We build blood-typing analyzers, place them in hospital laboratories and pay for their upkeep ourselves.
We need a replaceable gripper head for the card transfer arm: it takes one gel card, turns it and sets it down.

1. Volume: 500 heads a year, spares included. Aim for a works cost of 600 euros.
2. Card: 70 mm wide, 52 mm high, wall 1.2 mm, with a foil-covered rim 9 mm wide along the top; 10 g at most. Its lower 40 mm must stay free for the camera, incubator and centrifuge.
3. Pick up cards that stand up to 1.5 mm off centre across their thickness, and carry them upright.
4. Turn the card about the vertical axis by at least 120 degrees each way at 180 degrees/s, with no more than 1 degree of play. When powered, hold against 0.26 N m.
5. Close or open in under 0.8 s.
6. Keep the card if power fails. A technician must be able to free it by hand, without tools or power.
7. Report whether a card is held, and show when either motion has jammed.
8. Size without cables: within 115 mm wide, 40 mm thick and 160 mm long. Mass: 0.9 kg at most.
9. The arm's lift bar takes one M4 cross screw, 5 mm above its lower end. The arm's board gives two stepper channels, 24 V and 0.8 A a phase, on 2 x 2-way plugs, and 5 V with signal inputs on two 2 x 3-way plugs, all at 4.2 mm pitch.
10. Indoor use, wiped clean; one service a year, with no adjustment in between.
11. The maker is a precision engineering shop with sheet work, grinding, milling, printing, gear cutting, turning and welding. It has regular suppliers of castings, extrusions, stampings, mouldings, springs, finishes and circuit boards.

# The design

**What the card and the arm ask**

The card weighs 0.1 N, so payload sizes nothing. The hard cases are the 0.26 N m on the turn axis, a grip that survives a power cut, and two motions inside a body 40 mm thick.

**Decisions**

1. **Both motors stay in the fixed part, side by side.** A grip motor in the turning jaw, even laid across it, would add about 28 mm to a 145 mm head, beyond the 160 mm limit, and its wires would twist with every turn. Two 28 mm square steppers stand 56 mm apart, and the block that takes the arm's bar fits between them. The left motor's motion reaches the jaw through a shaft inside the turning spindle.

2. **An idler in each gear train.** Each motor is 28 mm from the centre. Two gears at 2.4 to 1 and module 0.5 would need 33 and 79 teeth, and the larger would be 40.5 mm across: too thick. A 20-tooth pinion, 22-tooth idler and 48-tooth wheel span 10.5 + 17.5 = 28 mm, and the wheel is only 25 mm across.
   - Torque: 0.12 N m x 2.4 = 0.288 N m held, before friction helps. Driving at 90 % efficiency gives 0.26 N m.
   - Teeth: 0.12 N m / 5 mm = 24 N. In the bronze idler that is 24 / (3 x 0.5 x 0.33) = 48 MPa.
   - Play: tooth gaps of 0.05 and 0.03 mm, plus twice the idler's 0.03 mm bore clearance, make 0.14 mm at 12 mm radius, or 0.7 degrees.

3. **The nest on the axis is sized from the inside out.** The card sensor's lead and its plug need a 4 mm bore. That gives a 6 mm grip shaft in 6 x 10 x 3 bearings, inside a spindle in 15 x 24 x 5 bearings. These still fit the 31 mm housing. A wave washer preloads the large pair with about 25 N. Their centres are only 6 mm apart; this keeps the head short at the expense of tilt stiffness.

4. **Springs close, the motor opens.** If the motor closed the fingers, a 150 N peak at the crossbar would put about 75 x 17 / 18.5 = 69 N on each card edge. Instead a screw pushes a crossbar against the fingers' cranks to open them, and then backs away. Two springs of 1.33 N/mm hold the card, with or without power.
   - On the card, each spring gives 6.8 N. Less the card pads' push, each tip presses with (6.8 x 16 - 2.5 x 12.3) / 18.5 = 4.2 N.
   - Opening needs 2 x 9.2 mm x 1.33 = 24.5 N. The screw gives about 60 N at 0.05 N m.

5. **An M8 x 1.25 lead screw.** M6 would leave about 0.4 mm of wall round the 4 mm bore; the M8's relief leaves 1.2 mm. The thread locks itself, so the springs cannot drive it. At 8 mm/s the 4.5 mm stroke takes 0.56 s. The shaft is tempered 420 stainless and the nut phosphor bronze.

6. **A thumbwheel on the grip shaft frees a card.** It is 35 mm across and stands 2 mm proud of both faces. The springs ask about 0.02 N m at the screw, or 1.1 N at the rim, plus the motor's detent. The full stroke is 3.6 turns.

7. **Stops that cannot wedge.** A nut run against a shoulder would jam its own thread. Each end of the nut has a dog that meets a lug side-on, 0.5 mm beyond the stroke. The turn stops at 135 degrees each way on a 3 mm pin in an arc groove. Both axes home slowly on these stops and then run to an encoder index, which saves two switches and their wires.

8. **The grip motor must follow the turn.** The grip shaft is geared to the frame and the nut turns with the jaw, so 135 degrees of turn moves the nut 1.25 x 135 / 360 = 0.47 mm. The crossbar stands only 0.4 mm clear of the cranks with a card held. The controller therefore runs both motors in step.

9. **Vees, hooks and pads hold the card.** Open tips stand 76 mm apart. At 14 degrees of swing their 90 degree vees lie along the card's edges. The vees are 4.9 mm wide where they first meet the card, so they catch it (4.9 - 1.2) / 2 = 1.8 mm off centre. The tips hook under the rim, and two sprung acetal pads press it down with about 2.5 N each, which keeps the card upright. The pads bottom 0.6 mm before the card could touch the sensor's hood.

10. **Aluminium for the bodies.** The motors take 0.36 kg of the 0.9 kg. The jaw housing has about 40 cm³ of metal: 0.31 kg in steel, 0.11 kg in 6061-T6. Anodising suits the wiping.

11. **Sensing and wires.** A reflective sensor looks at the rim's foil from about 2 mm. Its three-wire lead runs up the hollow shaft, where about 55 mm of it takes the jaw's twist. A grommet in the motor plate grips it, and it joins the left harness. A magnetic encoder on each motor's rear shaft shows when that motor has stalled.

**How each family is made at 500 a year**

- Motor plate, drive housing, mounting block and jaw housing: milled 6061-T6. Die-cast versions would need tools and still need their bearing and gear seats machined.
- Fingers: investment cast in 304, then milled at hub, bore, vee and nose slot. Milling hook and crank from solid would waste most of the bar.
- Spindle, grip shaft, axles, sleeves, magnet hubs and card pads: turned. Spindle and shaft seats are ground.
- Gears and thumbwheel: turned and hobbed; bronze idlers run between stainless pinions and 7075-T6 wheels.
- Crossbar, stop washer and sensor hood: laser cut; the hood is then bent.
- Bridge: milled acetal. Grip nut and encoder blocks: milled.
- Encoder caps and corner cords: moulded, in ABS and silicone.
- Bought: motors, bearings, bushes, magnets, circlips, plugs and screws. Springs and circuit boards are made to order.

**Building it up, and getting back in**

1. Press the stop pin and dowels into the drive housing. Slide in the spindle with its front bearing; add rear bearing, wave washer, turn wheel and nut.
2. Fit idlers and axles, then the grip shaft, its bearings, and the grip wheel with the thumbwheel.
3. Separately, push pinions and magnet hubs home on the shaft ends, so that no gauge is needed. Screw the motors to the plate and add the encoders.
4. Lower this group on to the dowels and screw it from the jaw side.
5. Screw the jaw housing to the spindle through its mouth. Run on nut and crossbar with the thumbwheel; fit stop washer and circlip.
6. Add cords, fingers and the bridge with its springs and pads.
7. Thread the sensor lead, fit its board, then grommet, mounting block and clips.

In the field the head comes off with one M4 screw and four plugs. The sensor lead comes out once sensor board and mounting block are off. Screw, crossbar pads, teeth and idler bores are greased yearly.

**Against the brief**

1. Cost: not costed; a priced parts list must be set against the 600 euros before release. Catalogue steppers, two like motor units, cast fingers and the absence of home switches and housing tools serve it.
2. Free card height: met. The fingers cover about 5 mm below the rim, which leaves some 45 mm against 40.
3. Off-centre pick-up: narrowly missed as drawn. Half of the play below takes about 0.37 mm at the tips, which leaves just under 1.5 of the vees' 1.85 mm; the vees must be wider. Upright carrying: to be tested.
4. Turn range: met, 135 degrees each way against 120. Holding: met by a tenth, 0.288 N m against 0.26 at full current. Play: missed as drawn, 1.2 degrees against 1: 0.7 in the gears, about 0.3 at the card from the fingers' side play and 0.2 from their bushes' 0.06 mm clearance. Idler bores and side gaps must be closer; then to be measured, since the motor encoders do not see it. Speed: to be tested, at 72 rpm on the motor.
5. Closing time: 0.56 s plus ramps, with the motor at about 920 rpm; to be tested.
6. Keeping the card in a power failure: met, by the springs, unless the dead jaw is pushed round by more than 0.4 / 1.25 x 360 = 115 degrees, which would start to open the fingers. That stays open: the jaw's whole 270 degrees move the nut 0.94 mm, so the crossbar must stand further clear than that. Hand release by the thumbwheel: to be tested, since the unpowered jaw may turn with the screw until it is held or meets its stop.
7. Card signal: provided; to be tested on real foil. Jam signal: provided for both motors, but a finger that sticks open does not show on the encoders. The controller therefore reads the card sensor again after a short lift and reports a jam if the card has been left behind; to be tested with one finger blocked, and with both.
8. Size: met, 101 x 35 x 145 mm against 115 x 40 x 160, with the jaw in line with the housing and the fingers fully open. Mass: estimated at 0.7 to 0.8 kg, to be weighed.
9. Interfaces: met, by an M4 hole 5 mm above the motor plate, 0.8 A motors, and two plugs each of 2 x 2 and 2 x 3 ways at 4.2 mm.
10. A year without adjustment: to be tested, once the buyer has named the cards a year. Wiping: not shown; the thumbwheel's slot opens on to the gears and needs a guard.

Weak spots, still open: the head has no seals; the fine sensor wires twist at every turn; the motor screws have only 2.1 mm of thread, for which a tightening torque must be worked out; and neither axis knows its place until it has homed, which opens the fingers, so a card kept through a power cut must be taken out first. If that were forgotten, a card with blood in it would fall, so the controller homes neither axis while the card sensor reports a card, and leaves both motors without current until the card has been freed by the thumbwheel. A card that the sensor misses would still fall, so the grip's homing must be moved to its shut dog, where the springs keep hold.

design.py (build123d, millimetres) builds the pieces and their assembly, and ends with product, the parts list, where each made piece names the folder of its shop programs. Its other words: bodies: what moves as one, the first standing still; joins: how the copies of a body hold; joints: a tree, each at 0 in the pose drawn; after: joints that move first; stops: copies that meet at the end of a range; loops: pins that close a linkage; couples: gears, screws, belts and cables; followers: pushed along until they touch; springs: their two ends; cables: drawn only; order: each copy with the way it comes from, and how far; show: about six seconds of the product at work; stands: false if it is held, hung or bolted down; mounted: what a wall, door or bench holds; along: threaded on before the wire is fixed; part_of: the larger machine; yearly: how many are made in a year; spec: the ratings, loads, sizes and flows of such a product; turn: leaves its place by turning; drives: what moves each axis; tools: tool points with their payload. Part 1 of 2:

FILE: design.py
"""Gel card grip head of a blood-typing analyzer: a jaw that turns, with two spring-closed fingers.

The head's own frame is that of its work: z up the motor shafts from the motor plate's back, x across, the label toward -y.
"""
import math

from build123d import *


# Section of plate, drive housing and jaw
WIDTH, THICK, EDGE_R = 100, 31, 3
LEAD_IN, REAM_ROOM = 0.3, 1.5  # at a seat's mouth; under a pin in a blind hole
CLEARANCE = {2: 2.2, 2.5: 2.7, 3: 3.4}  # drills for screws to pass
PITCH = {2: 0.4, 2.5: 0.45, 3: 0.5, 4: 0.7, 8: 1.25, 14: 1}  # M14 is fine
SUNK_HEAD = {2: 4.5, 2.5: 5.6}  # ISO 10642
CAP_HEAD = {2: 3.8, 2.5: 4.5, 3: 5.5}  # ISO 4762

# Stepper motor, NEMA 11 face
MOTOR_X, MOTOR_SIDE, MOTOR_R = 28, 28, 3
FRONT_CAP, STACK_L, REAR_CAP = 5, 35.5, 9.5
MOTOR_L = FRONT_CAP + STACK_L + REAR_CAP
MOTOR_PITCH, PILOT_D, PILOT_H = 23, 22, 1.5
MOTOR_SHAFT_D, MOTOR_SHAFT_L, MOTOR_FLAT, MOTOR_FLAT_L = 5, 20, 2, 15
REAR_SHAFT_D, REAR_SHAFT_L, REAR_BOSS_D, REAR_BOSS_H = 4, 6, 14, 1
ROTOR_D, POLES, YOKE_D, MOTOR_BEARING_D, MOTOR_BEARING_W = 15, 8, 24, 11, 4
NOTCH, NOTCH_H = 5.5, 2  # corner notches for the tie screws
DIMPLE_OFF, DIMPLE_PITCH, DIMPLES = 4.5, 2.2, 15
SOCKET_Z, SOCKET_L, SOCKET_W, SOCKET_T = 39, 13, 13, 3
MOTOR_HOLES = [(x * MOTOR_PITCH / 2, y * MOTOR_PITCH / 2) for x in (-1, 1) for y in (-1, 1)]

# Encoder, about the motor's axis, +x outward
ENC_IN, ENC_STEP, ENC_OUT, ENC_W = -13, 8, 19, 24
ENC_H, ENC_FLANGE, ENC_BOARD_T = 12, 4, 1
ENC_HOLES = [(-8.5, y) for y in (-7.5, 7.5)]  # block to motor
ENC_SEAT_Z, ENC_CBORE_D = 6.5, 4.2
CAP_OUTER_HOLES, CAP_INNER_HOLE, CAP_TAP_DEPTH = [(12.5, y) for y in (-9, 9)], (-10, 0), 5
CAP_LOW, CAP_HIGH, CAP_CREST, CAP_BEND_R, CAP_WALL, CAP_DRAFT = 2, 7, 9, 30, 1.2, 1
CAP_MOUTH_W, CAP_MOUTH_H, CAP_BOSS_D, CAP_INNER_SEAT = 11.5, 4.8, 4.6, 2.2
CAP_INNER_BOSS_D = 6.4  # keeps a wall round the countersink, which lies below the roof
ENC_POCKET_X, ENC_POCKET_L, ENC_POCKET_W, ENC_POCKET_DEPTH = 0.7, 12, 21, 10.5  # room for the reader
MAGNET_D, MAGNET_T, MAGNET_EDGE, READER_H = 6, 2.5, 0.2, 1.2  # a diametric magnet, 1.3 under the reader's case
MAGNET_HUB_D, MAGNET_HUB_BORE_L, MAGNET_WEB, MAGNET_VENT, GLUE_GAP = 8, 4.5, 1, 2, 0.1
ENC_SOCKET_X, ENC_SOCKET_W, ENC_SOCKET_H, ENC_SOCKET_PITCH, ENC_WIRE_D = 14.2, 10.75, 4.25, 1.25, 1  # JST GH
ENC_BOARD_Z = MOTOR_L + ENC_H
CAP_Z = ENC_BOARD_Z + ENC_BOARD_T

# Motor plate and mounting block
PLATE_T = 6.5
MOTOR_CBORE_D, MOTOR_SEAT = 4.8, 3.9  # the screws' tips stay short of the 2.5 that a NEMA 11 face is tapped at least
HUB_POCKET_W, HUB_POCKET_R, HUB_POCKET_DEPTH = 26, 5, 1.8
BLOCK_W, BLOCK_T, BLOCK_H, BLOCK_R, BLOCK_Y, BAR_SCREW_Z = 19, 14, 15, 2, -3, 5
BLOCK_SUNK, BLOCK_PLAY = 0.8, 0.1
BLOCK_HOLES = [(x, 0) for x in (-6.5, 6.5)]
CASE_HOLES = [(x * 45.5, y * 10) for x in (-1, 1) for y in (-1, 1)]
DOWELS, DOWEL_D, DOWEL_L, DOWEL_IN = [(x * 47, 0) for x in (-1, 1)], 2.5, 8, 4.5
LEAD_HOLE_D, LEAD_WAY_W, LEAD_WAY_H = 3.8, 2.8, 2.6  # the sensor's lead rises on the axis and leaves through the block's foot
GROMMET_D, GROMMET_BORE = 4, 1  # the hole squeezes it on to the lead, and the block keeps it in
GROMMET_L = PLATE_T - BLOCK_SUNK - HUB_POCKET_DEPTH
CLIP_L, CLIP_W, CLIP_H, CLIP_BASE, CLIP_ROOM, LEAD_CLIPS = 8, 6, 3, 0.6, 1.6, (14, 32)  # on the grip motor's rear face
PILOTS = [(x, 0) for x in (-MOTOR_X, MOTOR_X)]
MOTOR_SCREWS = [(cx + x, y) for cx, _ in PILOTS for x, y in MOTOR_HOLES]
BLOCK_SCREWS = [(x, y + BLOCK_Y) for x, y in BLOCK_HOLES]

# Gearing, 2.4 to 1 for both axes
MODULE, PINION_TEETH, IDLER_TEETH, WHEEL_TEETH, BACKLASH = 0.5, 20, 22, 48, 0.015  # with the idler's play, 0.7 degrees at the jaw
PINION_BACKLASH = 0.035  # the pinions' centres are set through the motors' pilots and the plate's dowels
IDLER_X = MODULE * (WHEEL_TEETH + IDLER_TEETH) / 2
GEAR_FACE, IDLER_BORE, IDLER_PLAY = 3, 5.01, 0.15  # 50 MPa in the bronze teeth at a stall
PINION_FACE, PINION_FLOOR, PINION_NECK_D, PINION_NECK_L = 10.6, 1.2, 8.5, 2  # the face spans both idlers' levels; the neck is the hob's run-out
PINION_HUB_D, PINION_HUB_L, SET_SCREW_L, SHAFT_END_EDGE = 9, 4, 2.5, 0.5
AXLE_SEAT_D, AXLE_SEAT_L, AXLE_HEAD_D, AXLE_HEAD_H, AXLE_TAP_DEPTH, AXLE_DRILL_DEPTH = 5, 2.5, 7.5, 0.6, 7.5, 8.5
GRIP_BOSS_D, GRIP_BOSS_H, GRIP_COLLAR_D, GRIP_COLLAR_Z = 7.2, 0.2, 20, 4.1
GRIP_HUB_D, GRIP_WHEEL_L, GRIP_FLAT, END_FLOAT = 9, 7.3, 2.6, 0.2
THUMB_D, THUMB_T, THUMB_EDGE = 35, 3, 0.3
RIB_MODULE, THUMB_RIBS = 0.3, 115
THUMB_HOLES = [(x, 0) for x in (-7.6, 7.6)]
PINION_L = PINION_FACE + PINION_NECK_L + PINION_HUB_L
PINION_SCREW_Z = PINION_L - PINION_HUB_L / 2

# Drive housing; depths count from its open top
CASE_L, WHEEL_SLOT_W, WHEEL_SLOT_H = 26.5, 21, 3.8
WHEEL_ROOM_D = THUMB_D + 1.2
CASE_WALL, POCKET_L, POCKET_R, BAY_L, BAY_W = 2, 82, 3.5, 89, 11
FLOOR_DEPTH, BULKHEAD_DEPTH, BULKHEAD_D, POST_D = 25, 16.2, 28, 7.5
TURN_POST_DEPTH, GRIP_POST_DEPTH = 14.2, 7.5
RECESS_D, RECESS_DEPTH = 27, 1.5  # for the front bearing's flange
CASE_CBORE_D, CASE_CBORE_DEPTH = 6, 19.5
STOP_R, STOP_D, STOP_L, STOP_IN = 19.4, 3, 8, 5.3
STOP_PIN = [(-STOP_R, 0)]
POSTS = [((IDLER_X, 0), TURN_POST_DEPTH), ((-IDLER_X, 0), GRIP_POST_DEPTH)]
CASE_Z = -PLATE_T - CASE_L

# Spindle and grip shaft, with their flanged bearings: bore, outside, width, flange, its width
BIG_BEARING, SMALL_BEARING = (15, 24, 5, 26, 1.1), (6, 10, 3, 11.2, 0.6)  # the big pair bears 150 N at the finger tips
FLANGE_D, FLANGE_T, FLANGE_SUNK, FLANGE_PCD, SHOULDER_D, SHOULDER_H = 26, 2.5, 2, 21, 17, 0.4
NOSE_D, NOSE_AF, NOSE_EDGE, LOCKNUT_AF, LOCKNUT_T = 14, 12.4, 0.4, 17, 2.5  # the spindle's M14 x 1 end, with two flats for the turn wheel
UNDERCUT_W, UNDERCUT_DEPTH = 0.5, 0.15  # at ground and clamped shoulders
WAVE_OD, WAVE_ID, WAVE_T, WAVE_H, WAVE_PRESS = 18.6, 15.3, 0.25, 1, 0.3  # 1.9 high when free, so 25 N in its room of 1; drawn 0.3 into the wheel
CIRCLIP_GROOVE_D, CIRCLIP_GROOVE_W, CIRCLIP_T, CIRCLIP_EDGE = 5.7, 0.8, 0.7, 0.8  # DIN 471
CIRCLIP_PLAY = 0.15  # end play of the grip wheel and the stop washer between their shoulders and circlips
SHAFT_BORE, SCREW_D, RELIEF_D, RELIEF_L = 4, 8, 6.4, 2  # the sensor's lead and its plug pass the bore
SLIP = 0.02  # comes off a shaft that a wheel is pushed on
PIN_PRESS = 0.02  # holes are this much under a dowel
RING_FIT = 0.01  # no bearing ring is pressed: bores are this much over (H7), ground seats this much under (g5)
SPINDLE_D, SHAFT_D = BIG_BEARING[0], SMALL_BEARING[0]
CASE_BORE, SPINDLE_BORE = BIG_BEARING[1] + RING_FIT, SMALL_BEARING[1] + RING_FIT
*FLANGE_HOLES, FLANGE_DOWEL = [(FLANGE_PCD / 2 * math.cos(math.radians(a)), FLANGE_PCD / 2 * math.sin(math.radians(a))) for a in (0, 120, 240, 60)]
FLANGE_DOWEL_L = 5

# Jaw housing; depths count from its back
SEAM, JAW_W, JAW_L, JAW_CORNER_R, JAW_BEVEL, JAW_BEVEL_ANGLE = 0.5, 99, 36, 5, 1.5, 30
MOUTH_W, JAW_BACK, THROAT_L, THROAT_W, THROAT_R = 16, 4.5, 43, 27, 3.5
GROOVE_W, GROOVE_DEPTH, TURN_RANGE = 6, 2.5, 135
PIVOT_X, PIVOT_DEPTH, BRIDGE_SCREW_X, BRIDGE_SCREW_DEPTH, BRIDGE_CBORE_D, BRIDGE_CBORE_DEPTH = 46, 19, 35.3, 20.7, 5.5, 3.5
CORD_X, SPARE_X, KEY_DEPTH, KEY_D, KEY_THROAT, KEY_CUP_D, KEY_CUP_DEPTH = 42, 32, 34.2, 3.7, 3.3, 4.6, 1.6
SIGHT_X, SIGHT_DEPTH, SIGHT_D = 15.5, 32.3, 2
JAW_BORE, LIP_EDGE, INNER_THROAT_L = 14.6, 0.4, 40  # the throat's step is the bridge's ledge
BACK_POCKET_X, BACK_POCKET_L, BACK_POCKET_W, BACK_POCKET_DEPTH = 35.5, 22, 26, 2.5  # lighten the turning link
PIVOT_HOLES = [(x, -PIVOT_DEPTH) for x in (-PIVOT_X, PIVOT_X)]
BRIDGE_HOLES = [(x, -BRIDGE_SCREW_DEPTH) for x in (-BRIDGE_SCREW_X, BRIDGE_SCREW_X)]
KEY_HOLES = [(x, -KEY_DEPTH) for x in (-CORD_X, -SPARE_X, SPARE_X, CORD_X)]
JAW_Z = CASE_Z - SEAM
PIVOT_Z = JAW_Z - PIVOT_DEPTH
GROOVE_END = TURN_RANGE - math.degrees((GROOVE_W - STOP_D) / 2 / STOP_R)  # the end's centre, from -x

# Finger, about its pivot: +x outward, +y toward the drive
FINGER_OUT, HUB_REAR, HUB_FRONT, HUB_R, HUB_W, ARM_W, TIP_W = 4, 6, -5, 2.5, 15.6, 13, 7
NOSE_X, NOSE_Y, NOSE_R, TIP_X, HOOK_Y, HOOK_R, HOOK_X = -3.5, -15, 7.5, -8, -18.6, 2.2, -0.3  # the tips stand 76 apart, for a 70 mm card
NOSE_SLOT_W, NOSE_SLOT_DEPTH, RUN_OUT = 1.6, 1.2, 33
CARD_L, CARD_WALL, GRIP_ANGLE = 70, 1.2, 14  # at this swing the tips' 90 degree vees lie along the card's edges
CRANK_L, CRANK_W, CRANK_Y, CRANK_TOP, HEEL_HALF, HEEL_H = 17, 8, 1.8, 4.5, 3, 1
SPIGOT_D, SPIGOT_TIP_D, SPIGOT_L, CRANK_PLAY = 3.6, 2.2, 2, 0.8
SLEEVE_D, SLEEVE_L, BUSH_D, BUSH_L, BUSH_PROUD, BUSH_PRESS = 4, MOUTH_W - 0.04, 5.5, 6, 0.1, 0.04
BUSH_BORE = 4.06  # as sold; 4.02 once it is pressed in, which leaves 0.06 on the sleeve
CORD_D, CORD_BOW = 2.7, 1.2

# Crossbar, nut, bridge and springs
GRIP_TRAVEL, OVERTRAVEL = 4.5, 0.5  # a card stops the fingers at 4.1; the jaw's whole turn one way is 0.47
BAR_L, BAR_T, BAR_WAIST, BAR_PAD_L, BAR_PAD_W, BAR_BOSS_D = 65, 3.04, 11, 9, 15.7, 25
NUT_D, NUT_EAR_D, NUT_EAR_T, NUT_L, NUT_PILOT_L, NUT_PLAY = 14, 5.6, 3, 5, 3.1, 0.2
NUT_HOLES = [(x, 0) for x in (-9.5, 9.5)]
BRIDGE_L, BRIDGE_W, BRIDGE_T, BRIDGE_R, BRIDGE_EDGE, BRIDGE_PLAY = 75.6, 15.9, 10.5, 2, 0.6, 0.2
BRIDGE_RELIEF_D, BRIDGE_SINK_D = 4.4, 3.6
SPRING_WIRE, SPRING_D, SPRING_COILS, SPRING_FREE = 0.6, 5, 10, 19  # 4.2 N at each tip on the card, with the pads pressing
SPRING_X, SPRING_POCKET_D, SPRING_POCKET_DEPTH = PIVOT_X - CRANK_L + 0.3, 5.8, 9
TROUGH_L, TROUGHS, WINDOW_D = 33, [(23, 4.6), (11, 8.5)], 8  # widths and depths: room for the nut and the shaft's end, and for the sensor's socket
SPRING_POCKETS = [(x, 0) for x in (-SPRING_X, SPRING_X)]

# End stops of the grip: a dog on each end of the nut meets a lug on the shaft side-on, so the thread can't wedge
DOG_IN, DOG_OUT, DOG_H, DOG_SPAN, DOG_GAP = 5.7, NUT_D / 2, 1, 36, 0.2  # the gap stays between the faces at a stop
LUG_SPAN, COLLAR_D, COLLAR_T, COLLAR_FILLET = 30, 8.4, 1.5, 1.6
WASHER_D, WASHER_T, WASHER_FILLET, WASHER_PLAY, NOTCH_W = 9.5, 1.52, 0.5, 0.1, 2.4
GRIP_SHUT = 360 * GRIP_TRAVEL / PITCH[SCREW_D]  # degrees of the screw
GRIP_STOPS = [360 * travel / PITCH[SCREW_D] for travel in (-OVERTRAVEL, GRIP_TRAVEL + OVERTRAVEL)]
LOWER_DOG, UPPER_DOG = (side * (DOG_SPAN + LUG_SPAN) / 2 - stop for side, stop in zip((1, -1), GRIP_STOPS))  # both lugs are on +x

# Card pads: they press the card's rim on to the hooks with 2.5 N each, and bottom on the bridge 0.6 before the card reaches the sensor's hood
PADS = [(x, 0) for x in (21.8, -21.8)]
PAD_STEM_D, PAD_FOOT_D, PAD_FACE_D, PAD_FOOT_L, PAD_TRAVEL, PAD_END = 3, 6.5, 5, 4.6, 2, 1
PAD_HOLE_D, PAD_POCKET_D, PAD_POCKET_DEPTH = 3.1, 5, 4.6
PAD_WIRE, PAD_SPRING_D, PAD_COILS, PAD_FREE = 0.4, 4.5, 6, 10.3
E_CLIP_GROOVE_D, E_CLIP_GROOVE_W, E_CLIP_D, E_CLIP_T = 2.3, 0.7, 6, 0.6  # DIN 6799
PAD_FITTED = PAD_POCKET_DEPTH + PAD_TRAVEL

# Card sensor: it looks at the foil on the card's 9 mm rim, 2 away
SENSOR_BOARD_D, SENSOR_BOARD_T, SENSOR_HOLES = 25, 1.6, [(0, y) for y in (-9, 9)]
SENSOR_W, SENSOR_L, SENSOR_H, LENS_D = 3, 4, 2, 1.3  # Sharp GP2S700HCP
HOOD_W, HOOD_L, HOOD_H, HOOD_T, HOOD_R = 3.4, 8, 2.4, 0.3, 0.3
HOOD_WINDOW, HOOD_WINDOWS = (1.8, 2.4), [(0, y) for y in (-1.6, 1.6)]
SUR_L, SUR_W, SUR_H, SUR_PLUG_L, SUR_PLUG_H, SUR_PITCH, LEAD_WIRE_D, LEAD_SLEEVE_D = 4.7, 2.1, 1.75, 3.2, 2.6, 0.8, 0.4, 1.4  # JST SUR
LABEL_L, LABEL_W, LABEL_T, LABEL_DEPTH = 64, 18, 0.1, 21

# Harness plugs, two rows
PLUG_PITCH, PLUG_BODY_L, PLUG_SILO_L, PLUG_SILO, PLUG_H, PLUG_LATCH, WIRE_D = 4.2, 9.5, 9, 3.6, 9.6, 3, 1.2

# Levels along the head
SPINDLE_Z = JAW_Z - FLANGE_SUNK
FRONT_BEARING_Z = CASE_Z + RECESS_DEPTH
REAR_BEARING_Z = -PLATE_T - BULKHEAD_DEPTH
WAVE_Z = REAR_BEARING_Z + BIG_BEARING[4]
TURN_WHEEL_Z = WAVE_Z + WAVE_H
LOCKNUT_Z = TURN_WHEEL_Z + GEAR_FACE
SPINDLE_TOP = LOCKNUT_Z + LOCKNUT_T + NOSE_EDGE
GRIP_WHEEL_Z = SPINDLE_TOP + SMALL_BEARING[4] + END_FLOAT
SHAFT_Z = SPINDLE_Z - SMALL_BEARING[4]
POST_Z = [-PLATE_T - TURN_POST_DEPTH, -PLATE_T - GRIP_POST_DEPTH]
PINION_Z = -MOTOR_SHAFT_L - PINION_FLOOR
BAR_Z = PIVOT_Z + CRANK_TOP + HEEL_H
WASHER_Z = BAR_Z - NUT_L - OVERTRAVEL - DOG_GAP
BRIDGE_Z = PIVOT_Z + CRANK_Y - CRANK_PLAY
SENSOR_Z = BRIDGE_Z - BRIDGE_T
PAD_Z = SENSOR_Z - PAD_TRAVEL
SPRING_Z = BRIDGE_Z - SPRING_POCKET_DEPTH
SPRING_FITTED = PIVOT_Z + CRANK_Y - SPRING_Z
ORIGIN = [(0, 0)]
ON_BASE = (Align.CENTER, Align.CENTER, Align.MIN)


# Features that recur; each works on the part that is being built

def boss(d, z0, z1, spots=ORIGIN, plane=Plane.XY, mode=Mode.ADD):
    with Locations(plane), Locations(*[(x, y, min(z0, z1)) for x, y in spots]):
        Cylinder(d / 2, abs(z1 - z0), align=ON_BASE, mode=mode)


def hole(d, z0, z1, spots=ORIGIN, plane=Plane.XY):
    boss(d, z0, z1, spots, plane, Mode.SUBTRACT)


def sink(d, mouth, z, way, spots=ORIGIN, plane=Plane.XY, depth=None):
    """A cone from diameter mouth at level z to d, 90 degrees unless its depth is given; way is +1 or -1 into the part."""
    with Locations(plane), Locations(*[Location((x, y, z), (0 if way > 0 else 180, 0, 0)) for x, y in spots]):
        Cone(mouth / 2, d / 2, depth or (mouth - d) / 2, align=ON_BASE, mode=Mode.SUBTRACT)


def seat(d, z0, z1, spots=ORIGIN, plane=Plane.XY):
    """A fitting hole from its mouth z0 to z1, with a lead-in."""
    hole(d, z0, z1, spots, plane)
    sink(d, d + 2 * LEAD_IN, z0, 1 if z1 > z0 else -1, spots, plane)


def block(x0, x1, y0, y1, z0, z1, mode=Mode.ADD):
    with Locations(((x0 + x1) / 2, (y0 + y1) / 2, (z0 + z1) / 2)):
        Box(abs(x1 - x0), abs(y1 - y0), abs(z1 - z0), mode=mode)


def groove(d, z0, z1):
    """Turned down to diameter d."""
    with BuildSketch(Plane.XY.offset(z0)) as ring:
        Circle(2 * d)
        Circle(d / 2, mode=Mode.SUBTRACT)
    extrude(ring.sketch, amount=z1 - z0, mode=Mode.SUBTRACT)


def half_section(points):
    """The sketch of a turned piece, from (diameter, z) corners."""
    return Plane.XZ * Face(Wire.make_polygon([(d / 2, z) for d, z in points]))


def polar(r, angle):
    return r * math.cos(math.radians(angle)), r * math.sin(math.radians(angle))


def gear_outline(module, teeth, backlash=BACKLASH):
    """20 degree involute teeth, one centred on +x."""
    pitch, pressure = module * teeth / 2, math.radians(20)
    base, tip, root = pitch * math.cos(pressure), pitch + module, pitch - 1.25 * module
    involute = lambda a: math.tan(a) - a
    half = lambda r: math.degrees((math.pi * module / 2 - backlash) / (2 * pitch) + involute(pressure) - involute(math.acos(min(base / r, 1))))
    edges = []
    for k in range(teeth):
        mid, following = 360 * k / teeth, 360 * (k + 1) / teeth
        rise, fall = ([polar(r, mid + side * half(r)) for r in (root, max(root, base), pitch, tip)] for side in (-1, 1))
        edges += [Edge.make_three_point_arc(*rise[1:]), Edge.make_three_point_arc(rise[3], polar(tip, mid), fall[3]), Edge.make_three_point_arc(*fall[:0:-1]),
                  Edge.make_three_point_arc(fall[0], polar(root, (mid + following) / 2), polar(root, following - half(root)))]
        if base > root:
            edges += [Edge.make_line(*rise[:2]), Edge.make_line(*fall[:2])]
    return Face(Wire(edges))


def tip_diameter(teeth):
    return MODULE * (teeth + 2)


def sector(r0, r1, middle, span):
    with BuildSketch() as ring:
        with BuildLine():
            inner, outer = (CenterArc((0, 0), r, middle - span / 2, span) for r in (r0, r1))
            Line(inner @ 0, outer @ 0)
            Line(inner @ 1, outer @ 1)
        make_face()
    return ring.sketch


# Housings

def block_recess():
    """Locates the mounting block."""
    with BuildSketch() as recess:
        with Locations((0, BLOCK_Y)):
            RectangleRounded(BLOCK_W + BLOCK_PLAY, BLOCK_T + BLOCK_PLAY, BLOCK_R)
    return recess.sketch


def make_motor_plate():
    with BuildPart() as plate:
        with BuildSketch():
            RectangleRounded(WIDTH, THICK, EDGE_R)
        extrude(amount=-PLATE_T)
        seat(PILOT_D, 0, -PLATE_T, PILOTS)
        hole(CLEARANCE[2.5], 0, -PLATE_T, MOTOR_SCREWS)
        hole(MOTOR_CBORE_D, -MOTOR_SEAT, -PLATE_T, MOTOR_SCREWS)
        with BuildSketch(Plane.XY.offset(-PLATE_T)):
            RectangleRounded(HUB_POCKET_W, HUB_POCKET_W, HUB_POCKET_R)
        extrude(amount=HUB_POCKET_DEPTH, mode=Mode.SUBTRACT)
        hole(3, 0, -PLATE_T, CASE_HOLES)
        hole(2.5, 0, -PLATE_T, BLOCK_SCREWS)
        seat(DOWEL_D + SLIP, -PLATE_T, 0, DOWELS)
        extrude(block_recess(), amount=-BLOCK_SUNK, mode=Mode.SUBTRACT)
        seat(LEAD_HOLE_D, -BLOCK_SUNK, -PLATE_T)
    return plate.part


def lead_way():
    """In the block's foot, from the head's axis to the rear."""
    with BuildSketch() as way:
        with Locations((0, BLOCK_T / 2 - BLOCK_Y)):
            SlotCenterToCenter(BLOCK_T, LEAD_WAY_W, rotation=90)
    return way.sketch


def make_mounting_block():
    with BuildPart() as mount:
        with BuildSketch(Plane.XY.offset(-BLOCK_SUNK)):
            RectangleRounded(BLOCK_W, BLOCK_T, BLOCK_R)
        extrude(amount=BLOCK_SUNK + BLOCK_H)
        chamfer(mount.edges().group_by(Axis.Z)[0], LEAD_IN)
        hole(CLEARANCE[2.5], -BLOCK_SUNK, BLOCK_H, BLOCK_HOLES)
        extrude(Pos(0, 0, -BLOCK_SUNK) * lead_way(), amount=LEAD_WAY_H, mode=Mode.SUBTRACT)
        hole(4, -BLOCK_T / 2, BLOCK_T / 2, [(0, BAR_SCREW_Z)], Plane.XZ)  # M4 for the arm's lift bar
    return mount.part


def case_pocket():
    with BuildSketch() as pocket:
        RectangleRounded(POCKET_L, THICK - 2 * CASE_WALL, POCKET_R)
        RectangleRounded(BAY_L, BAY_W, POCKET_R)
    return pocket.sketch


def case_wells():
    """The pocket on both sides of the bulkhead, less the rib that carries the idlers' posts and the stop pin."""
    with BuildSketch() as wells:
        add(case_pocket())
        Circle(BULKHEAD_D / 2, mode=Mode.SUBTRACT)
        SlotCenterToCenter(2 * STOP_R, POST_D, mode=Mode.SUBTRACT)
        offset(amount=0.1 - POCKET_R)
        offset(amount=POCKET_R - 0.1)
    return wells.sketch


def make_drive_housing():
    with BuildPart() as case:
        with BuildSketch():
            RectangleRounded(WIDTH, THICK, EDGE_R)
        extrude(amount=-CASE_L)
        extrude(case_pocket(), amount=-BULKHEAD_DEPTH, mode=Mode.SUBTRACT)
        extrude(case_wells(), amount=-FLOOR_DEPTH, mode=Mode.SUBTRACT)
        for spot, depth in POSTS:
            boss(POST_D, -BULKHEAD_DEPTH, -depth, [spot])
            seat(AXLE_SEAT_D, -depth, -depth - AXLE_SEAT_L, [spot])
            hole(2, -depth, -depth - AXLE_TAP_DEPTH, [spot])
            hole(2 - PITCH[2], -depth, -depth - AXLE_DRILL_DEPTH, [spot])
        block(-WHEEL_SLOT_W / 2, WHEEL_SLOT_W / 2, -THICK, THICK, -WHEEL_SLOT_H, 0, Mode.SUBTRACT)
        hole(WHEEL_ROOM_D, -WHEEL_SLOT_H, 0)
        hole(RECESS_D, -CASE_L, RECESS_DEPTH - CASE_L)
        seat(CASE_BORE, -BULKHEAD_DEPTH, -CASE_L)
        sink(CASE_BORE, CASE_BORE + 2 * LEAD_IN, RECESS_DEPTH - CASE_L, 1)
        hole(CLEARANCE[3], 0, -CASE_L, CASE_HOLES)
        hole(CASE_CBORE_D, -CASE_L, CASE_CBORE_DEPTH - CASE_L, CASE_HOLES)
        seat(DOWEL_D - PIN_PRESS, 0, -DOWEL_IN - REAM_ROOM, DOWELS)
        seat(STOP_D - PIN_PRESS, -CASE_L, STOP_IN + REAM_ROOM - CASE_L, STOP_PIN)
    return case.part


def stop_groove():
    with BuildSketch() as groove:
        SlotArc(Edge.make_circle(STOP_R, start_angle=180 - GROOVE_END, end_angle=180 + GROOVE_END), GROOVE_W)
    return groove.sketch


def keyholes():
    """Seen on the jaw's face: x across, y along the head."""
    with BuildSketch() as keys:
        with Locations(*KEY_HOLES):
            Circle(KEY_D / 2)
            Rectangle(KEY_THROAT, 2 * KEY_D, align=(Align.CENTER, Align.MAX))
    return keys.sketch


def mouth_slot():
    """Open at both sides, where it flares to lead in the fingers' sleeves."""
    x, y, flare = JAW_W / 2 - LIP_EDGE, MOUTH_W / 2, MOUTH_W / 4
    with BuildSketch() as slot:
        Polygon((0, -y), (x, -y), (x + flare, -y - flare), (x + MOUTH_W, -y - flare), (x + MOUTH_W, y + flare), (x + flare, y + flare), (x, y), (0, y), align=None)
        mirror(about=Plane.YZ)
    return slot.sketch


def back_pockets():
    with BuildSketch() as pockets:
        with GridLocations(2 * BACK_POCKET_X, 0, 2, 1):
            RectangleRounded(BACK_POCKET_L, BACK_POCKET_W, POCKET_R)
    return pockets.sketch


def make_jaw_housing():
    face, bevel_l = THICK / 2, JAW_BEVEL / math.tan(math.radians(JAW_BEVEL_ANGLE))
    with BuildPart() as jaw:
        with BuildSketch():
            RectangleRounded(JAW_W, THICK, EDGE_R)
        extrude(amount=-JAW_L)
        with BuildSketch(Plane.XY.offset(bevel_l - JAW_L)):
            RectangleRounded(JAW_W, THICK, EDGE_R)
        with BuildSketch(Plane.XY.offset(-JAW_L)):
            RectangleRounded(JAW_W - 2 * JAW_BEVEL, THICK - 2 * JAW_BEVEL, EDGE_R - JAW_BEVEL)
        block(-WIDTH, WIDTH, -THICK, THICK, -JAW_L, bevel_l - JAW_L, Mode.SUBTRACT)
        loft(ruled=True)
        with BuildSketch(Plane.XZ) as plan:
            Rectangle(JAW_W, JAW_L, align=(Align.CENTER, Align.MAX))
            fillet(plan.vertices().group_by(Axis.Y)[0], JAW_CORNER_R)
        extrude(amount=THICK, both=True, mode=Mode.INTERSECT)
        # mouth, open at both sides and wider in the middle
        extrude(Pos(0, 0, -JAW_L) * mouth_slot(), amount=JAW_L - JAW_BACK, dir=(0, 0, 1), mode=Mode.SUBTRACT)
        for length, floor in ((THROAT_L, JAW_Z - BRIDGE_Z), (INNER_THROAT_L, JAW_BACK)):
            with BuildSketch(Plane.XY.offset(-JAW_L)):
                RectangleRounded(length, THROAT_W, THROAT_R)
            extrude(amount=JAW_L - floor, mode=Mode.SUBTRACT)
        with BuildSketch(Plane.YZ):  # the lips' inner edges lead in the bridge
            Polygon((0, LIP_EDGE + MOUTH_W / 2 - JAW_L), (-MOUTH_W / 2 - LIP_EDGE, -JAW_L), (MOUTH_W / 2 + LIP_EDGE, -JAW_L), align=None)
        extrude(amount=JAW_W, both=True, mode=Mode.SUBTRACT)
        # back: seat of the spindle's flange and the stop pin's groove
        seat(FLANGE_D, 0, -FLANGE_SUNK)
        hole(JAW_BORE, 0, -JAW_BACK)
        hole(CLEARANCE[2.5], 0, -JAW_BACK, FLANGE_HOLES)
        sink(CLEARANCE[2.5], SUNK_HEAD[2.5], -JAW_BACK, 1, FLANGE_HOLES)
        hole(DOWEL_D + SLIP, 0, -JAW_BACK, [FLANGE_DOWEL])
        extrude(back_pockets(), amount=-BACK_POCKET_DEPTH, mode=Mode.SUBTRACT)
        extrude(stop_groove(), amount=-GROOVE_DEPTH, mode=Mode.SUBTRACT)
        # through the lips: screws pass the front one and thread into the rear one
        hole(CLEARANCE[2.5], 0, face, PIVOT_HOLES + BRIDGE_HOLES, Plane.XZ)
        hole(2.5, 0, -face, PIVOT_HOLES + BRIDGE_HOLES, Plane.XZ)
        sink(CLEARANCE[2.5], SUNK_HEAD[2.5], face, -1, PIVOT_HOLES, Plane.XZ)
        hole(BRIDGE_CBORE_D, face, face - BRIDGE_CBORE_DEPTH, BRIDGE_HOLES, Plane.XZ)
        extrude(Plane.XZ * keyholes(), amount=THICK, both=True, mode=Mode.SUBTRACT)
        for side in (-1, 1):
            hole(KEY_CUP_D, side * face, side * (face - KEY_CUP_DEPTH), KEY_HOLES, Plane.XZ)
            hole(SIGHT_D, 0, side * face, [(side * SIGHT_X, -SIGHT_DEPTH)], Plane.XZ)
    return jaw.part


# Spindle, shaft and gears

SPINDLE_L = SPINDLE_TOP - SPINDLE_Z
SPINDLE_FOOT, SPINDLE_STEP = FLANGE_T + SHOULDER_H, TURN_WHEEL_Z - SPINDLE_Z  # the bearing seat's ends; the turn wheel is clamped on the step
SPINDLE_THREAD = SPINDLE_STEP + 1.6 * PITCH[NOSE_D]
SPINDLE_UNDERCUTS = [(SPINDLE_D - 2 * UNDERCUT_DEPTH, SPINDLE_FOOT), (NOSE_D - 2 * UNDERCUT_DEPTH, SPINDLE_STEP)]


def spindle_outline(stock=0):
    """From the nose to the flange's face; stock is left on the seat's diameter for grinding."""
    nose, seat_d, rim = NOSE_D - SLIP, SPINDLE_D - RING_FIT + stock, FLANGE_D - SLIP
    return [(nose - 2 * NOSE_EDGE, SPINDLE_L), (nose, SPINDLE_L - NOSE_EDGE), (nose, SPINDLE_STEP), (SPINDLE_D - LEAD_IN, SPINDLE_STEP), (seat_d, SPINDLE_STEP - LEAD_IN),
            (seat_d, SPINDLE_FOOT), (SHOULDER_D, SPINDLE_FOOT), (SHOULDER_D, FLANGE_T), (rim, FLANGE_T), (rim, LEAD_IN), (rim - 2 * LEAD_IN, 0)]


def make_spindle():
    with BuildPart() as spindle:
        revolve(half_section([(0, SPINDLE_L), *spindle_outline(), (0, 0)]), Axis.Z)
        for d, z in SPINDLE_UNDERCUTS:
            groove(d, z, z + UNDERCUT_W)
        for side in (-1, 1):
            block(-NOSE_D, NOSE_D, side * (NOSE_AF - SLIP) / 2, side * NOSE_D, SPINDLE_STEP, SPINDLE_L, Mode.SUBTRACT)
        seat(SPINDLE_BORE, 0, SPINDLE_L)
        sink(SPINDLE_BORE, SPINDLE_BORE + 2 * LEAD_IN, SPINDLE_L, -1)
        hole(2.5, 0, FLANGE_T, FLANGE_HOLES)
        hole(DOWEL_D - PIN_PRESS, 0, FLANGE_T, [FLANGE_DOWEL])
    return spindle.part


SHAFT_STEP = GRIP_WHEEL_Z - CIRCLIP_PLAY - SHAFT_Z  # where the flat for the grip wheel begins
SHAFT_L = SHAFT_STEP + CIRCLIP_PLAY + GRIP_WHEEL_L + CIRCLIP_T + CIRCLIP_EDGE
COLLAR_Z = BAR_Z + NUT_PILOT_L + GRIP_TRAVEL + OVERTRAVEL + DOG_GAP - SHAFT_Z
SCREW_TOP, SCREW_END = COLLAR_Z - RELIEF_L, WASHER_Z - SHAFT_Z
SHAFT_TIP = SCREW_END - WASHER_T - CIRCLIP_PLAY - CIRCLIP_T - CIRCLIP_EDGE
SHAFT_GROOVES = [SHAFT_TIP + CIRCLIP_EDGE, SHAFT_L - CIRCLIP_EDGE - CIRCLIP_GROOVE_W]  # their lower flanks
SHAFT_SCREW = [(SHAFT_D - 2 * LEAD_IN, SHAFT_TIP), (SHAFT_D, SHAFT_TIP + LEAD_IN), (SHAFT_D, SCREW_END), (SCREW_D - 1, SCREW_END), (SCREW_D, SCREW_END + 0.5), (SCREW_D, COLLAR_Z)]


def shaft_journal(stock=0):
    """From the wheel's end to the collar; stock is left on the diameter for grinding."""
    seat_d = SHAFT_D - RING_FIT + stock
    return [(SHAFT_D - 2 * LEAD_IN, SHAFT_L), (seat_d, SHAFT_L - LEAD_IN - stock / 2), (seat_d, 0), (GRIP_BOSS_D, 0), (GRIP_BOSS_D, COLLAR_Z + COLLAR_T)]


def lug_outline(ring_d, root_r):
    with BuildSketch() as outline:
        Circle(ring_d / 2)
        add(sector(ring_d / 4, DOG_OUT, 0, LUG_SPAN))
        fillet([v for v in outline.vertices() if v.X > 0 and abs(math.hypot(v.X, v.Y) - ring_d / 2) < 0.01], root_r)
    return outline.sketch


def make_grip_shaft():
    with BuildPart() as shaft:  # the M8 end is the lead screw
        revolve(half_section([(0, SHAFT_L), *shaft_journal(), (SCREW_D, COLLAR_Z + COLLAR_T), *SHAFT_SCREW[::-1], (0, SHAFT_TIP)]), Axis.Z)
        groove(RELIEF_D, SCREW_TOP, COLLAR_Z)
        groove(SHAFT_D - 2 * UNDERCUT_DEPTH, 0, CIRCLIP_GROOVE_W)
        for z in SHAFT_GROOVES:
            groove(CIRCLIP_GROOVE_D, z, z + CIRCLIP_GROOVE_W)
        extrude(Pos(0, 0, COLLAR_Z) * lug_outline(COLLAR_D, COLLAR_FILLET), amount=COLLAR_T, dir=(0, 0, 1))
        hole(SHAFT_BORE, SHAFT_TIP, SHAFT_L)
        block(0, SHAFT_D, -NOTCH_W / 2, NOTCH_W / 2, SHAFT_TIP, SCREW_END, Mode.SUBTRACT)  # keys the stop washer
        block(GRIP_FLAT - SLIP, SHAFT_D, -SHAFT_D, SHAFT_D, SHAFT_STEP, SHAFT_L, Mode.SUBTRACT)
    return shaft.part


def stop_washer_outline():
    with BuildSketch() as flat:
        add(lug_outline(WASHER_D, WASHER_FILLET))
        Circle((SHAFT_D + WASHER_PLAY) / 2, mode=Mode.SUBTRACT)
        with Locations((SHAFT_BORE / 2, 0)):
            Rectangle(WASHER_T, NOTCH_W - WASHER_PLAY, align=(Align.MIN, Align.CENTER))
    return flat.sketch


def make_stop_washer():
    with BuildPart() as washer:
        extrude(stop_washer_outline(), amount=WASHER_T, dir=(0, 0, 1))
    return washer.part


def turn_wheel_bore():
    with BuildSketch() as bore:
        Circle(NOSE_D / 2)
        Rectangle(2 * NOSE_D, NOSE_AF, mode=Mode.INTERSECT)
    return bore.sketch


def make_turn_wheel():
    with BuildPart() as wheel:
        extrude(gear_outline(MODULE, WHEEL_TEETH), amount=GEAR_FACE, dir=(0, 0, 1))
        extrude(turn_wheel_bore(), amount=GEAR_FACE, mode=Mode.SUBTRACT)
    return wheel.part


def grip_wheel_bore():
    with BuildSketch() as bore:
        Circle(SHAFT_D / 2)
        with Locations((GRIP_FLAT, 0)):
            Rectangle(SHAFT_D, SHAFT_D, align=(Align.MIN, Align.CENTER), mode=Mode.SUBTRACT)
    return bore.sketch


def make_grip_wheel():
    with BuildPart() as wheel:
        extrude(Pos(0, 0, GRIP_BOSS_H) * gear_outline(MODULE, WHEEL_TEETH), amount=GEAR_FACE, dir=(0, 0, 1))
        boss(GRIP_BOSS_D, 0, GRIP_BOSS_H)  # bears on the inner ring alone
        boss(GRIP_COLLAR_D, GRIP_BOSS_H, GRIP_COLLAR_Z)
        boss(GRIP_HUB_D - SLIP, GRIP_COLLAR_Z, GRIP_WHEEL_L)
        chamfer(wheel.edges().sort_by(Axis.Z)[-1], LEAD_IN)
        extrude(grip_wheel_bore(), amount=GRIP_WHEEL_L, mode=Mode.SUBTRACT)
        hole(2, GRIP_BOSS_H, GRIP_COLLAR_Z, THUMB_HOLES)
    return wheel.part


def make_thumbwheel():
    with BuildPart() as wheel:
        boss(THUMB_D, 0, THUMB_T)
        chamfer(wheel.edges().filter_by(GeomType.CIRCLE), THUMB_EDGE)
        extrude(gear_outline(RIB_MODULE, THUMB_RIBS, 0), amount=THUMB_T, dir=(0, 0, 1), mode=Mode.INTERSECT)
        seat(GRIP_HUB_D, 0, THUMB_T)
        hole(CLEARANCE[2], 0, THUMB_T, THUMB_HOLES)
        sink(CLEARANCE[2], SUNK_HEAD[2], THUMB_T, -1, THUMB_HOLES)
    return wheel.part


def make_pinion():
    with BuildPart() as pinion:
        extrude(gear_outline(MODULE, PINION_TEETH, PINION_BACKLASH), amount=PINION_FACE, dir=(0, 0, 1))
        boss(PINION_NECK_D, PINION_FACE, PINION_L)
        boss(PINION_HUB_D, PINION_L - PINION_HUB_L, PINION_L)
        seat(MOTOR_SHAFT_D, PINION_L, PINION_FLOOR)  # bottoms on the motor shaft's end
        hole(2, 0, PINION_HUB_D, [(0, PINION_SCREW_Z)], Plane.XZ)
    return pinion.part


def make_idler():
    with BuildPart() as idler:
        extrude(gear_outline(MODULE, IDLER_TEETH), amount=GEAR_FACE, dir=(0, 0, 1))
        seat(IDLER_BORE, GEAR_FACE, 0)
    return idler.part


# The axle is screwed down on the floor of its seat, which sets the idler's end play
AXLE_D, AXLE_JOURNAL_L = AXLE_SEAT_D - SLIP, GEAR_FACE + IDLER_PLAY
AXLE_TOP = AXLE_JOURNAL_L + AXLE_HEAD_H
AXLE_OUTLINE = [(AXLE_D - 2 * LEAD_IN, -AXLE_SEAT_L), (AXLE_D, 2 * LEAD_IN - AXLE_SEAT_L), (AXLE_D, AXLE_JOURNAL_L), (AXLE_HEAD_D, AXLE_JOURNAL_L), (AXLE_HEAD_D, AXLE_TOP)]


def make_idler_axle():
    with BuildPart() as axle:
        revolve(half_section([(CLEARANCE[2], -AXLE_SEAT_L), *AXLE_OUTLINE, (CLEARANCE[2], AXLE_TOP)]), Axis.Z)
        sink(CLEARANCE[2], SUNK_HEAD[2], AXLE_TOP, -1)
    return axle.part


# Grip

def crossbar_outline():
    with BuildSketch() as flat:
        Rectangle(BAR_L, BAR_WAIST)
        Circle(BAR_BOSS_D / 2)
        with Locations(*[(side * (BAR_L - BAR_PAD_L) / 2, 0) for side in (-1, 1)]):  # pads slide between the jaw's lips
            Rectangle(BAR_PAD_L, BAR_PAD_W)
        fillet(flat.vertices(), 1)
    return flat.sketch


def make_crossbar():
    with BuildPart() as bar:
        extrude(crossbar_outline(), amount=BAR_T)
        hole(NUT_D + NUT_PLAY, 0, BAR_T)
        hole(2, 0, BAR_T, NUT_HOLES)
    return bar.part


def nut_ears():
    with BuildSketch() as ears:
        Circle(NUT_D / 2)
        reach = NUT_HOLES[1][0]
        lean = math.degrees(math.acos((NUT_D - NUT_EAR_D) / 2 / reach))
        (x0, y0), (x1, y1) = polar(NUT_D / 2, lean), polar(NUT_EAR_D / 2, lean)
        Polygon((x0, -y0), (reach + x1, -y1), (reach + x1, y1), (x0, y0), (-x0, y0), (-reach - x1, y1), (-reach - x1, -y1), (-x0, -y0), align=None)
        with Locations(*NUT_HOLES):
            Circle(NUT_EAR_D / 2)
    return ears.sketch


def dog(angle):
    return sector(DOG_IN, DOG_OUT, angle, DOG_SPAN)


def make_grip_nut():
    """Thread and dogs are timed to each other, as are the shaft's thread and lugs."""
    with BuildPart() as nut:
        boss(NUT_D, -NUT_L, NUT_PILOT_L)
        extrude(nut_ears(), amount=NUT_EAR_T, dir=(0, 0, -1))
        extrude(Pos(0, 0, NUT_PILOT_L) * dog(UPPER_DOG), amount=DOG_H, dir=(0, 0, 1))
        extrude(Pos(0, 0, -NUT_L) * dog(LOWER_DOG), amount=DOG_H, dir=(0, 0, -1))
        hole(SCREW_D, -NUT_L, NUT_PILOT_L)
        hole(CLEARANCE[2], 0, -NUT_EAR_T, NUT_HOLES)
    return nut.part


def nose_point(r, angle):
    return tuple(a + b for a, b in zip((NOSE_X, NOSE_Y), polar(r, angle)))


def nose_slot_floor():
    """What the saw leaves of the nose: straight from the tip, round the front, running out on the outer face."""
    r = NOSE_R - NOSE_SLOT_DEPTH
    front, leave = nose_point(r, -90), nose_point(r, -RUN_OUT)
    away = tuple(a + b for a, b in zip(leave, polar(NOSE_R, 90 - RUN_OUT)))
    with BuildSketch() as floor:
        with BuildLine():
            RadiusArc(front, leave, -r)
            Polyline(leave, away, (NOSE_X - NOSE_R, away[1]), (NOSE_X - NOSE_R, front[1]), front)
        make_face()
    return floor.sketch


# The vee's root, with z along it toward the nose and x outward; it is 4.9 wide where the card's edge enters
VEE_ROOT = PIVOT_X - CARD_L / 2 - CARD_WALL / 2
VEE = Plane(origin=polar(-VEE_ROOT, GRIP_ANGLE), x_dir=polar(1, GRIP_ANGLE), z_dir=polar(1, GRIP_ANGLE - 90))


def finger_blank():
    """The finger as it is cast, without machining stock."""
    tip = nose_point(NOSE_R, -math.degrees(math.acos((TIP_X - NOSE_X) / NOSE_R)))
    hook = (HOOK_X + HOOK_R, HOOK_Y + HOOK_R)
    ramp = (HUB_W - ARM_W) / 2
    with BuildPart() as blank:
        with BuildSketch() as arm:
            with BuildLine():
                Polyline(hook, (hook[0], NOSE_Y + 2), (-FINGER_OUT, HUB_FRONT + 1), (-FINGER_OUT, HUB_REAR), (FINGER_OUT, HUB_REAR), (FINGER_OUT, NOSE_Y))
                ThreePointArc((FINGER_OUT, NOSE_Y), nose_point(NOSE_R, -90), tip)
                Polyline(tip, (TIP_X, HOOK_Y), (HOOK_X, HOOK_Y))
                RadiusArc((HOOK_X, HOOK_Y), hook, -HOOK_R)
            make_face()
            fillet([v for v in arm.vertices() if v.Y > HUB_FRONT or abs(v.Y - NOSE_Y - 2) < 0.01], HUB_R)
        extrude(amount=HUB_W / 2, both=True)
        with BuildSketch(Plane.YZ):  # the arm is narrower than the hub
            Polygon((HUB_FRONT, HUB_W / 2), (HUB_FRONT - ramp, ARM_W / 2), (2 * NOSE_Y, ARM_W / 2), (2 * NOSE_Y, HUB_W / 2), align=None)
            mirror(about=Plane.XZ)
        extrude(amount=-TIP_X + 1, both=True, mode=Mode.SUBTRACT)
        with BuildSketch(Plane.XZ.offset(-NOSE_Y)):  # and the hook tapers to its tip
            Polygon((HOOK_X, ARM_W / 2), (TIP_X, ARM_W / 2), (TIP_X, TIP_W / 2), align=None)
            mirror(about=Plane.XZ)
        extrude(amount=NOSE_R, mode=Mode.SUBTRACT)
        with BuildSketch():  # crank, with a round heel for the crossbar
            with BuildLine():
                Polyline((HEEL_HALF - CRANK_L, CRANK_TOP), (0, CRANK_TOP), (0, CRANK_Y), (-HEEL_HALF - CRANK_L, CRANK_Y), (-HEEL_HALF - CRANK_L, CRANK_TOP))
                ThreePointArc((-HEEL_HALF - CRANK_L, CRANK_TOP), (-CRANK_L, CRANK_TOP + HEEL_H), (HEEL_HALF - CRANK_L, CRANK_TOP))
            make_face()
        extrude(amount=CRANK_W / 2, both=True)
        with Locations(Plane.XZ), Locations((-CRANK_L, 0, -CRANK_Y)):  # finds the spring's end and holds it
            Cone(SPIGOT_D / 2, SPIGOT_TIP_D / 2, SPIGOT_L, align=ON_BASE)
    return blank.part


def make_finger():
    with BuildPart() as finger:
        add(finger_blank())
        seat(BUSH_D, HUB_W / 2, -HUB_W / 2)
        sink(BUSH_D, BUSH_D + 2 * LEAD_IN, -HUB_W / 2, 1)
        with BuildSketch():
            with Locations((0, NOSE_Y)):
                Rectangle(3 * NOSE_R, 2 * NOSE_R, align=(Align.CENTER, Align.MAX))
            add(nose_slot_floor(), mode=Mode.SUBTRACT)
        extrude(amount=NOSE_SLOT_W / 2, both=True, mode=Mode.SUBTRACT)
        with BuildSketch(VEE.offset(NOSE_R)):
            Polygon((0, 0), (-TIP_W / 2, TIP_W / 2), (-TIP_W / 2, -TIP_W / 2), align=None)
        extrude(amount=3 * NOSE_R, mode=Mode.SUBTRACT)
    return finger.part


SLEEVE_RUN_D, SLEEVE_BORE, SLEEVE_SINK_D = SLEEVE_D - 0.04, 2.6, 3
SLEEVE_OUTLINE = [(SLEEVE_RUN_D - LEAD_IN, SLEEVE_L), (SLEEVE_RUN_D, SLEEVE_L - LEAD_IN / 2), (SLEEVE_RUN_D, LEAD_IN / 2), (SLEEVE_RUN_D - LEAD_IN, 0)]


def make_pivot_sleeve():
    with BuildPart() as sleeve:
        revolve(half_section([(SLEEVE_BORE, SLEEVE_L), *SLEEVE_OUTLINE, (SLEEVE_BORE, 0)]), Axis.Z)
        sink(SLEEVE_BORE, SLEEVE_SINK_D, SLEEVE_L, -1)  # the screw enters here
    return sleeve.part


def make_finger_bush():
    with BuildPart() as bush:
        boss(BUSH_D + BUSH_PRESS, 0, BUSH_L)  # sold oversize for an H7 seat
        chamfer(bush.edges().sort_by(Axis.Z)[0], LEAD_IN)
        hole(BUSH_BORE, 0, BUSH_L)
    return bush.part

def make_finger_spring():
    with BuildPart() as spring:
        boss(SPRING_D, 0, SPRING_FITTED)
        hole(SPRING_D - 2 * SPRING_WIRE, 0, SPRING_FITTED)
    return spring.part


PAD_CLIP = BRIDGE_Z - PAD_Z  # the clip lies on the bridge
PAD_L = PAD_CLIP + E_CLIP_T + PAD_END
PAD_EDGE = (PAD_FOOT_D - PAD_FACE_D) / 2
PAD_OUTLINE = [(PAD_STEM_D - 2 * LEAD_IN, PAD_L), (PAD_STEM_D, PAD_L - LEAD_IN), (PAD_STEM_D, 0), (PAD_FOOT_D, 0), (PAD_FOOT_D, PAD_EDGE - PAD_FOOT_L), (PAD_FACE_D, -PAD_FOOT_L)]


def make_card_pad():
    with BuildPart() as pad:
        revolve(half_section([(0, PAD_L), *PAD_OUTLINE, (0, -PAD_FOOT_L)]), Axis.Z)
        groove(E_CLIP_GROOVE_D, PAD_CLIP + E_CLIP_T - E_CLIP_GROOVE_W, PAD_CLIP + E_CLIP_T)
    return pad.part


def make_pad_spring():
    with BuildPart() as spring:
        boss(PAD_SPRING_D, 0, PAD_FITTED)
        hole(PAD_SPRING_D - 2 * PAD_WIRE, 0, PAD_FITTED)
    return spring.part


def make_corner_cord():
    """Elastic guard across the mouth's corner; a finger that holds a card stays clear of it."""
    neck, cup = MOUTH_W / 2 + 1, THICK / 2 - KEY_CUP_DEPTH
    with BuildPart() as cord:
        boss(CORD_D, -ARM_W / 2 + 2, ARM_W / 2 - 2, [(0, -CORD_BOW)])
        for side in (-1, 1):
            with BuildSketch(Plane.XY.offset(side * (ARM_W / 2 - 2))), Locations((0, -CORD_BOW)):
                Circle(CORD_D / 2)
            with BuildSketch(Plane.XY.offset(side * neck)):
                Circle(KEY_D / 2)
            loft()
            boss(KEY_D, side * neck, side * cup)
            boss(KEY_CUP_D - 0.1, side * cup, side * THICK / 2)
        fillet([e for e in cord.edges() if abs(abs(e.center().Z) - THICK / 2) < 0.01], 0.7)
    return cord.part


def bridge_outline():
    """The middle is piloted in the jaw's throat and lands on its ledges."""
    length = THROAT_L - BRIDGE_PLAY
    with BuildSketch() as outline:
        RectangleRounded(BRIDGE_L, BRIDGE_W, BRIDGE_R)
        RectangleRounded(length, THROAT_W - BRIDGE_PLAY, THROAT_R)
        with GridLocations(length + BRIDGE_RELIEF_D, BRIDGE_W, 2, 2):  # clear the throat's sharp corners
            Circle(BRIDGE_RELIEF_D / 2, mode=Mode.SUBTRACT)
    return outline.sketch


BRIDGE_SCREWS = [(side * BRIDGE_SCREW_X, JAW_Z - BRIDGE_SCREW_DEPTH - BRIDGE_Z) for side in (-1, 1)]


def make_bridge():
    with BuildPart() as bridge:
        extrude(bridge_outline(), amount=-BRIDGE_T)
        chamfer(bridge.edges().group_by(Axis.Z)[-1], BRIDGE_EDGE)
        for width, depth in TROUGHS:
            with BuildSketch():
                RectangleRounded(TROUGH_L, width, THROAT_R)
            extrude(amount=-depth, mode=Mode.SUBTRACT)
        hole(WINDOW_D, 0, -BRIDGE_T)
        seat(SPRING_POCKET_D, 0, -SPRING_POCKET_DEPTH, SPRING_POCKETS)
        hole(PAD_HOLE_D, 0, -BRIDGE_T, PADS)
        hole(PAD_POCKET_D, -BRIDGE_T, PAD_POCKET_DEPTH - BRIDGE_T, PADS)
        hole(CLEARANCE[2.5], -BRIDGE_W, BRIDGE_W, BRIDGE_SCREWS, Plane.XZ)
        sink(CLEARANCE[2.5], BRIDGE_SINK_D, BRIDGE_W / 2, -1, BRIDGE_SCREWS, Plane.XZ)
        hole(2, 0, -BRIDGE_T, SENSOR_HOLES)
    return bridge.part


def make_sensor_board():
    with BuildPart() as board:
        boss(SENSOR_BOARD_D, 0, SENSOR_BOARD_T)
        hole(CLEARANCE[2], 0, SENSOR_BOARD_T, SENSOR_HOLES)
    return board.part


def make_card_sensor():
    with BuildPart() as sensor:
        Box(SENSOR_W, SENSOR_L, SENSOR_H, align=ON_BASE)
        hole(LENS_D, SENSOR_H - 0.4, SENSOR_H, [(0, y * SENSOR_L / 4) for y in (-1, 1)])  # emitter and receiver
    return sensor.part


def make_sensor_hood():
    """Keeps stray light from the sensor."""
    with BuildPart() as hood:
        with BuildSketch(Plane.YZ):
            RectangleRounded(HOOD_L, 2 * HOOD_H, HOOD_R + HOOD_T)
            RectangleRounded(HOOD_L - 2 * HOOD_T, 2 * (HOOD_H - HOOD_T), HOOD_R, mode=Mode.SUBTRACT)
            Rectangle(HOOD_L, HOOD_H, align=(Align.CENTER, Align.MAX), mode=Mode.SUBTRACT)
        extrude(amount=HOOD_W / 2, both=True)
        with BuildSketch(), Locations(*HOOD_WINDOWS):
            RectangleRounded(*HOOD_WINDOW, 0.4)
        extrude(amount=HOOD_H, mode=Mode.SUBTRACT)
    return hood.part


def make_sensor_socket():
    with BuildPart() as socket:  # with its plug in
        Box(SUR_L, SUR_W, SUR_H, align=ON_BASE)
        Box(SUR_PLUG_L, SUR_W - 0.7, SUR_PLUG_H, align=ON_BASE)
    return socket.part


def make_label():
    with BuildPart() as label:
        Box(LABEL_L, LABEL_W, LABEL_T, align=ON_BASE)
    return label.part


# Encoder

def encoder_pocket():
    with BuildSketch() as pocket:
        with Locations((ENC_POCKET_X, 0)):
            RectangleRounded(ENC_POCKET_L, ENC_POCKET_W, POCKET_R)
    return pocket.sketch


def make_encoder_block():
    with BuildPart() as body:
        block(ENC_IN, ENC_OUT, -ENC_W / 2, ENC_W / 2, 0, ENC_H)
        block(ENC_STEP, ENC_OUT, -ENC_W / 2, ENC_W / 2, 0, ENC_H - ENC_FLANGE, Mode.SUBTRACT)
        seat(REAR_BOSS_D + BLOCK_PLAY, 0, ENC_H)
        extrude(Pos(0, 0, ENC_H) * encoder_pocket(), amount=-ENC_POCKET_DEPTH, mode=Mode.SUBTRACT)
        hole(CLEARANCE[2], 0, ENC_H, ENC_HOLES)
        hole(ENC_CBORE_D, ENC_SEAT_Z, ENC_H, ENC_HOLES)
        hole(2, ENC_H - ENC_FLANGE, ENC_H, CAP_OUTER_HOLES)
        hole(2 - PITCH[2], 0, ENC_H, [CAP_INNER_HOLE])
        hole(2, ENC_H - CAP_TAP_DEPTH, ENC_H, [CAP_INNER_HOLE])
    return body.part


def make_encoder_board():
    with BuildPart() as board:
        block(ENC_IN, ENC_OUT, -ENC_W / 2, ENC_W / 2, 0, ENC_BOARD_T)
        hole(CLEARANCE[2], 0, ENC_BOARD_T, [*CAP_OUTER_HOLES, CAP_INNER_HOLE])
    return board.part


def cap_body(inset):
    """The cap's outside, or with inset its hollow: drafted walls under a roof that falls toward the middle of the head."""
    with BuildPart() as body:
        with BuildSketch(), Locations(((ENC_IN + ENC_OUT) / 2, 0)):
            RectangleRounded(ENC_OUT - ENC_IN - 2 * inset, ENC_W - 2 * inset, 0.6)
        extrude(amount=CAP_HIGH, taper=CAP_DRAFT)
        with BuildSketch(Plane.XZ) as roof:
            Polygon((ENC_IN, 0), (ENC_OUT, 0), (ENC_OUT, CAP_HIGH - inset), (CAP_CREST, CAP_HIGH - inset), (ENC_IN, CAP_LOW - inset), align=None)
            fillet([v for v in roof.vertices() if abs(v.X - CAP_CREST) < 0.01], CAP_BEND_R)
        extrude(amount=ENC_W, both=True, mode=Mode.INTERSECT)
    return body.part


def cap_mouth():
    with BuildPart() as mouth:
        with BuildSketch(), Locations((ENC_OUT - CAP_WALL, 0)):
            Rectangle(4 * CAP_WALL, CAP_MOUTH_W)
        extrude(amount=CAP_MOUTH_H, taper=CAP_DRAFT)
    return mouth.part


CAP_SCREWS = [*[(spot, CAP_HIGH, CAP_BOSS_D) for spot in CAP_OUTER_HOLES], (CAP_INNER_HOLE, CAP_INNER_SEAT, CAP_INNER_BOSS_D)]


def cap_room():
    """The hollow, less the screw bosses and the webs that tie them to the walls."""
    with BuildPart() as room:
        add(cap_body(CAP_WALL))
        with BuildSketch():
            for (x, y), top, d in CAP_SCREWS:
                with Locations((x, y)):
                    Circle(d / 2)
                    Rectangle(d, d, align=(Align.MIN, Align.CENTER), rotation=math.copysign(90, y) if y else 180)
        extrude(amount=CAP_HIGH, taper=-CAP_DRAFT, mode=Mode.SUBTRACT)
    return room.part


def cap_screw_holes():
    with BuildPart() as pins:
        for spot, top, _ in CAP_SCREWS:
            throat = top - (SUNK_HEAD[2] - CLEARANCE[2]) / 2
            with Locations(spot):
                add(Solid.revolve(half_section([(0, 0), (CLEARANCE[2], 0), (CLEARANCE[2], throat), (SUNK_HEAD[2], top), (SUNK_HEAD[2] + 0.1, top + 2), (0, top + 2)]), 360, Axis.Z))
    return pins.part


def make_encoder_cap():
    with BuildPart() as cap:
        add(cap_body(0))
        for cut in (cap_room(), cap_mouth(), cap_screw_holes()):
            add(cut, mode=Mode.SUBTRACT)
    return cap.part
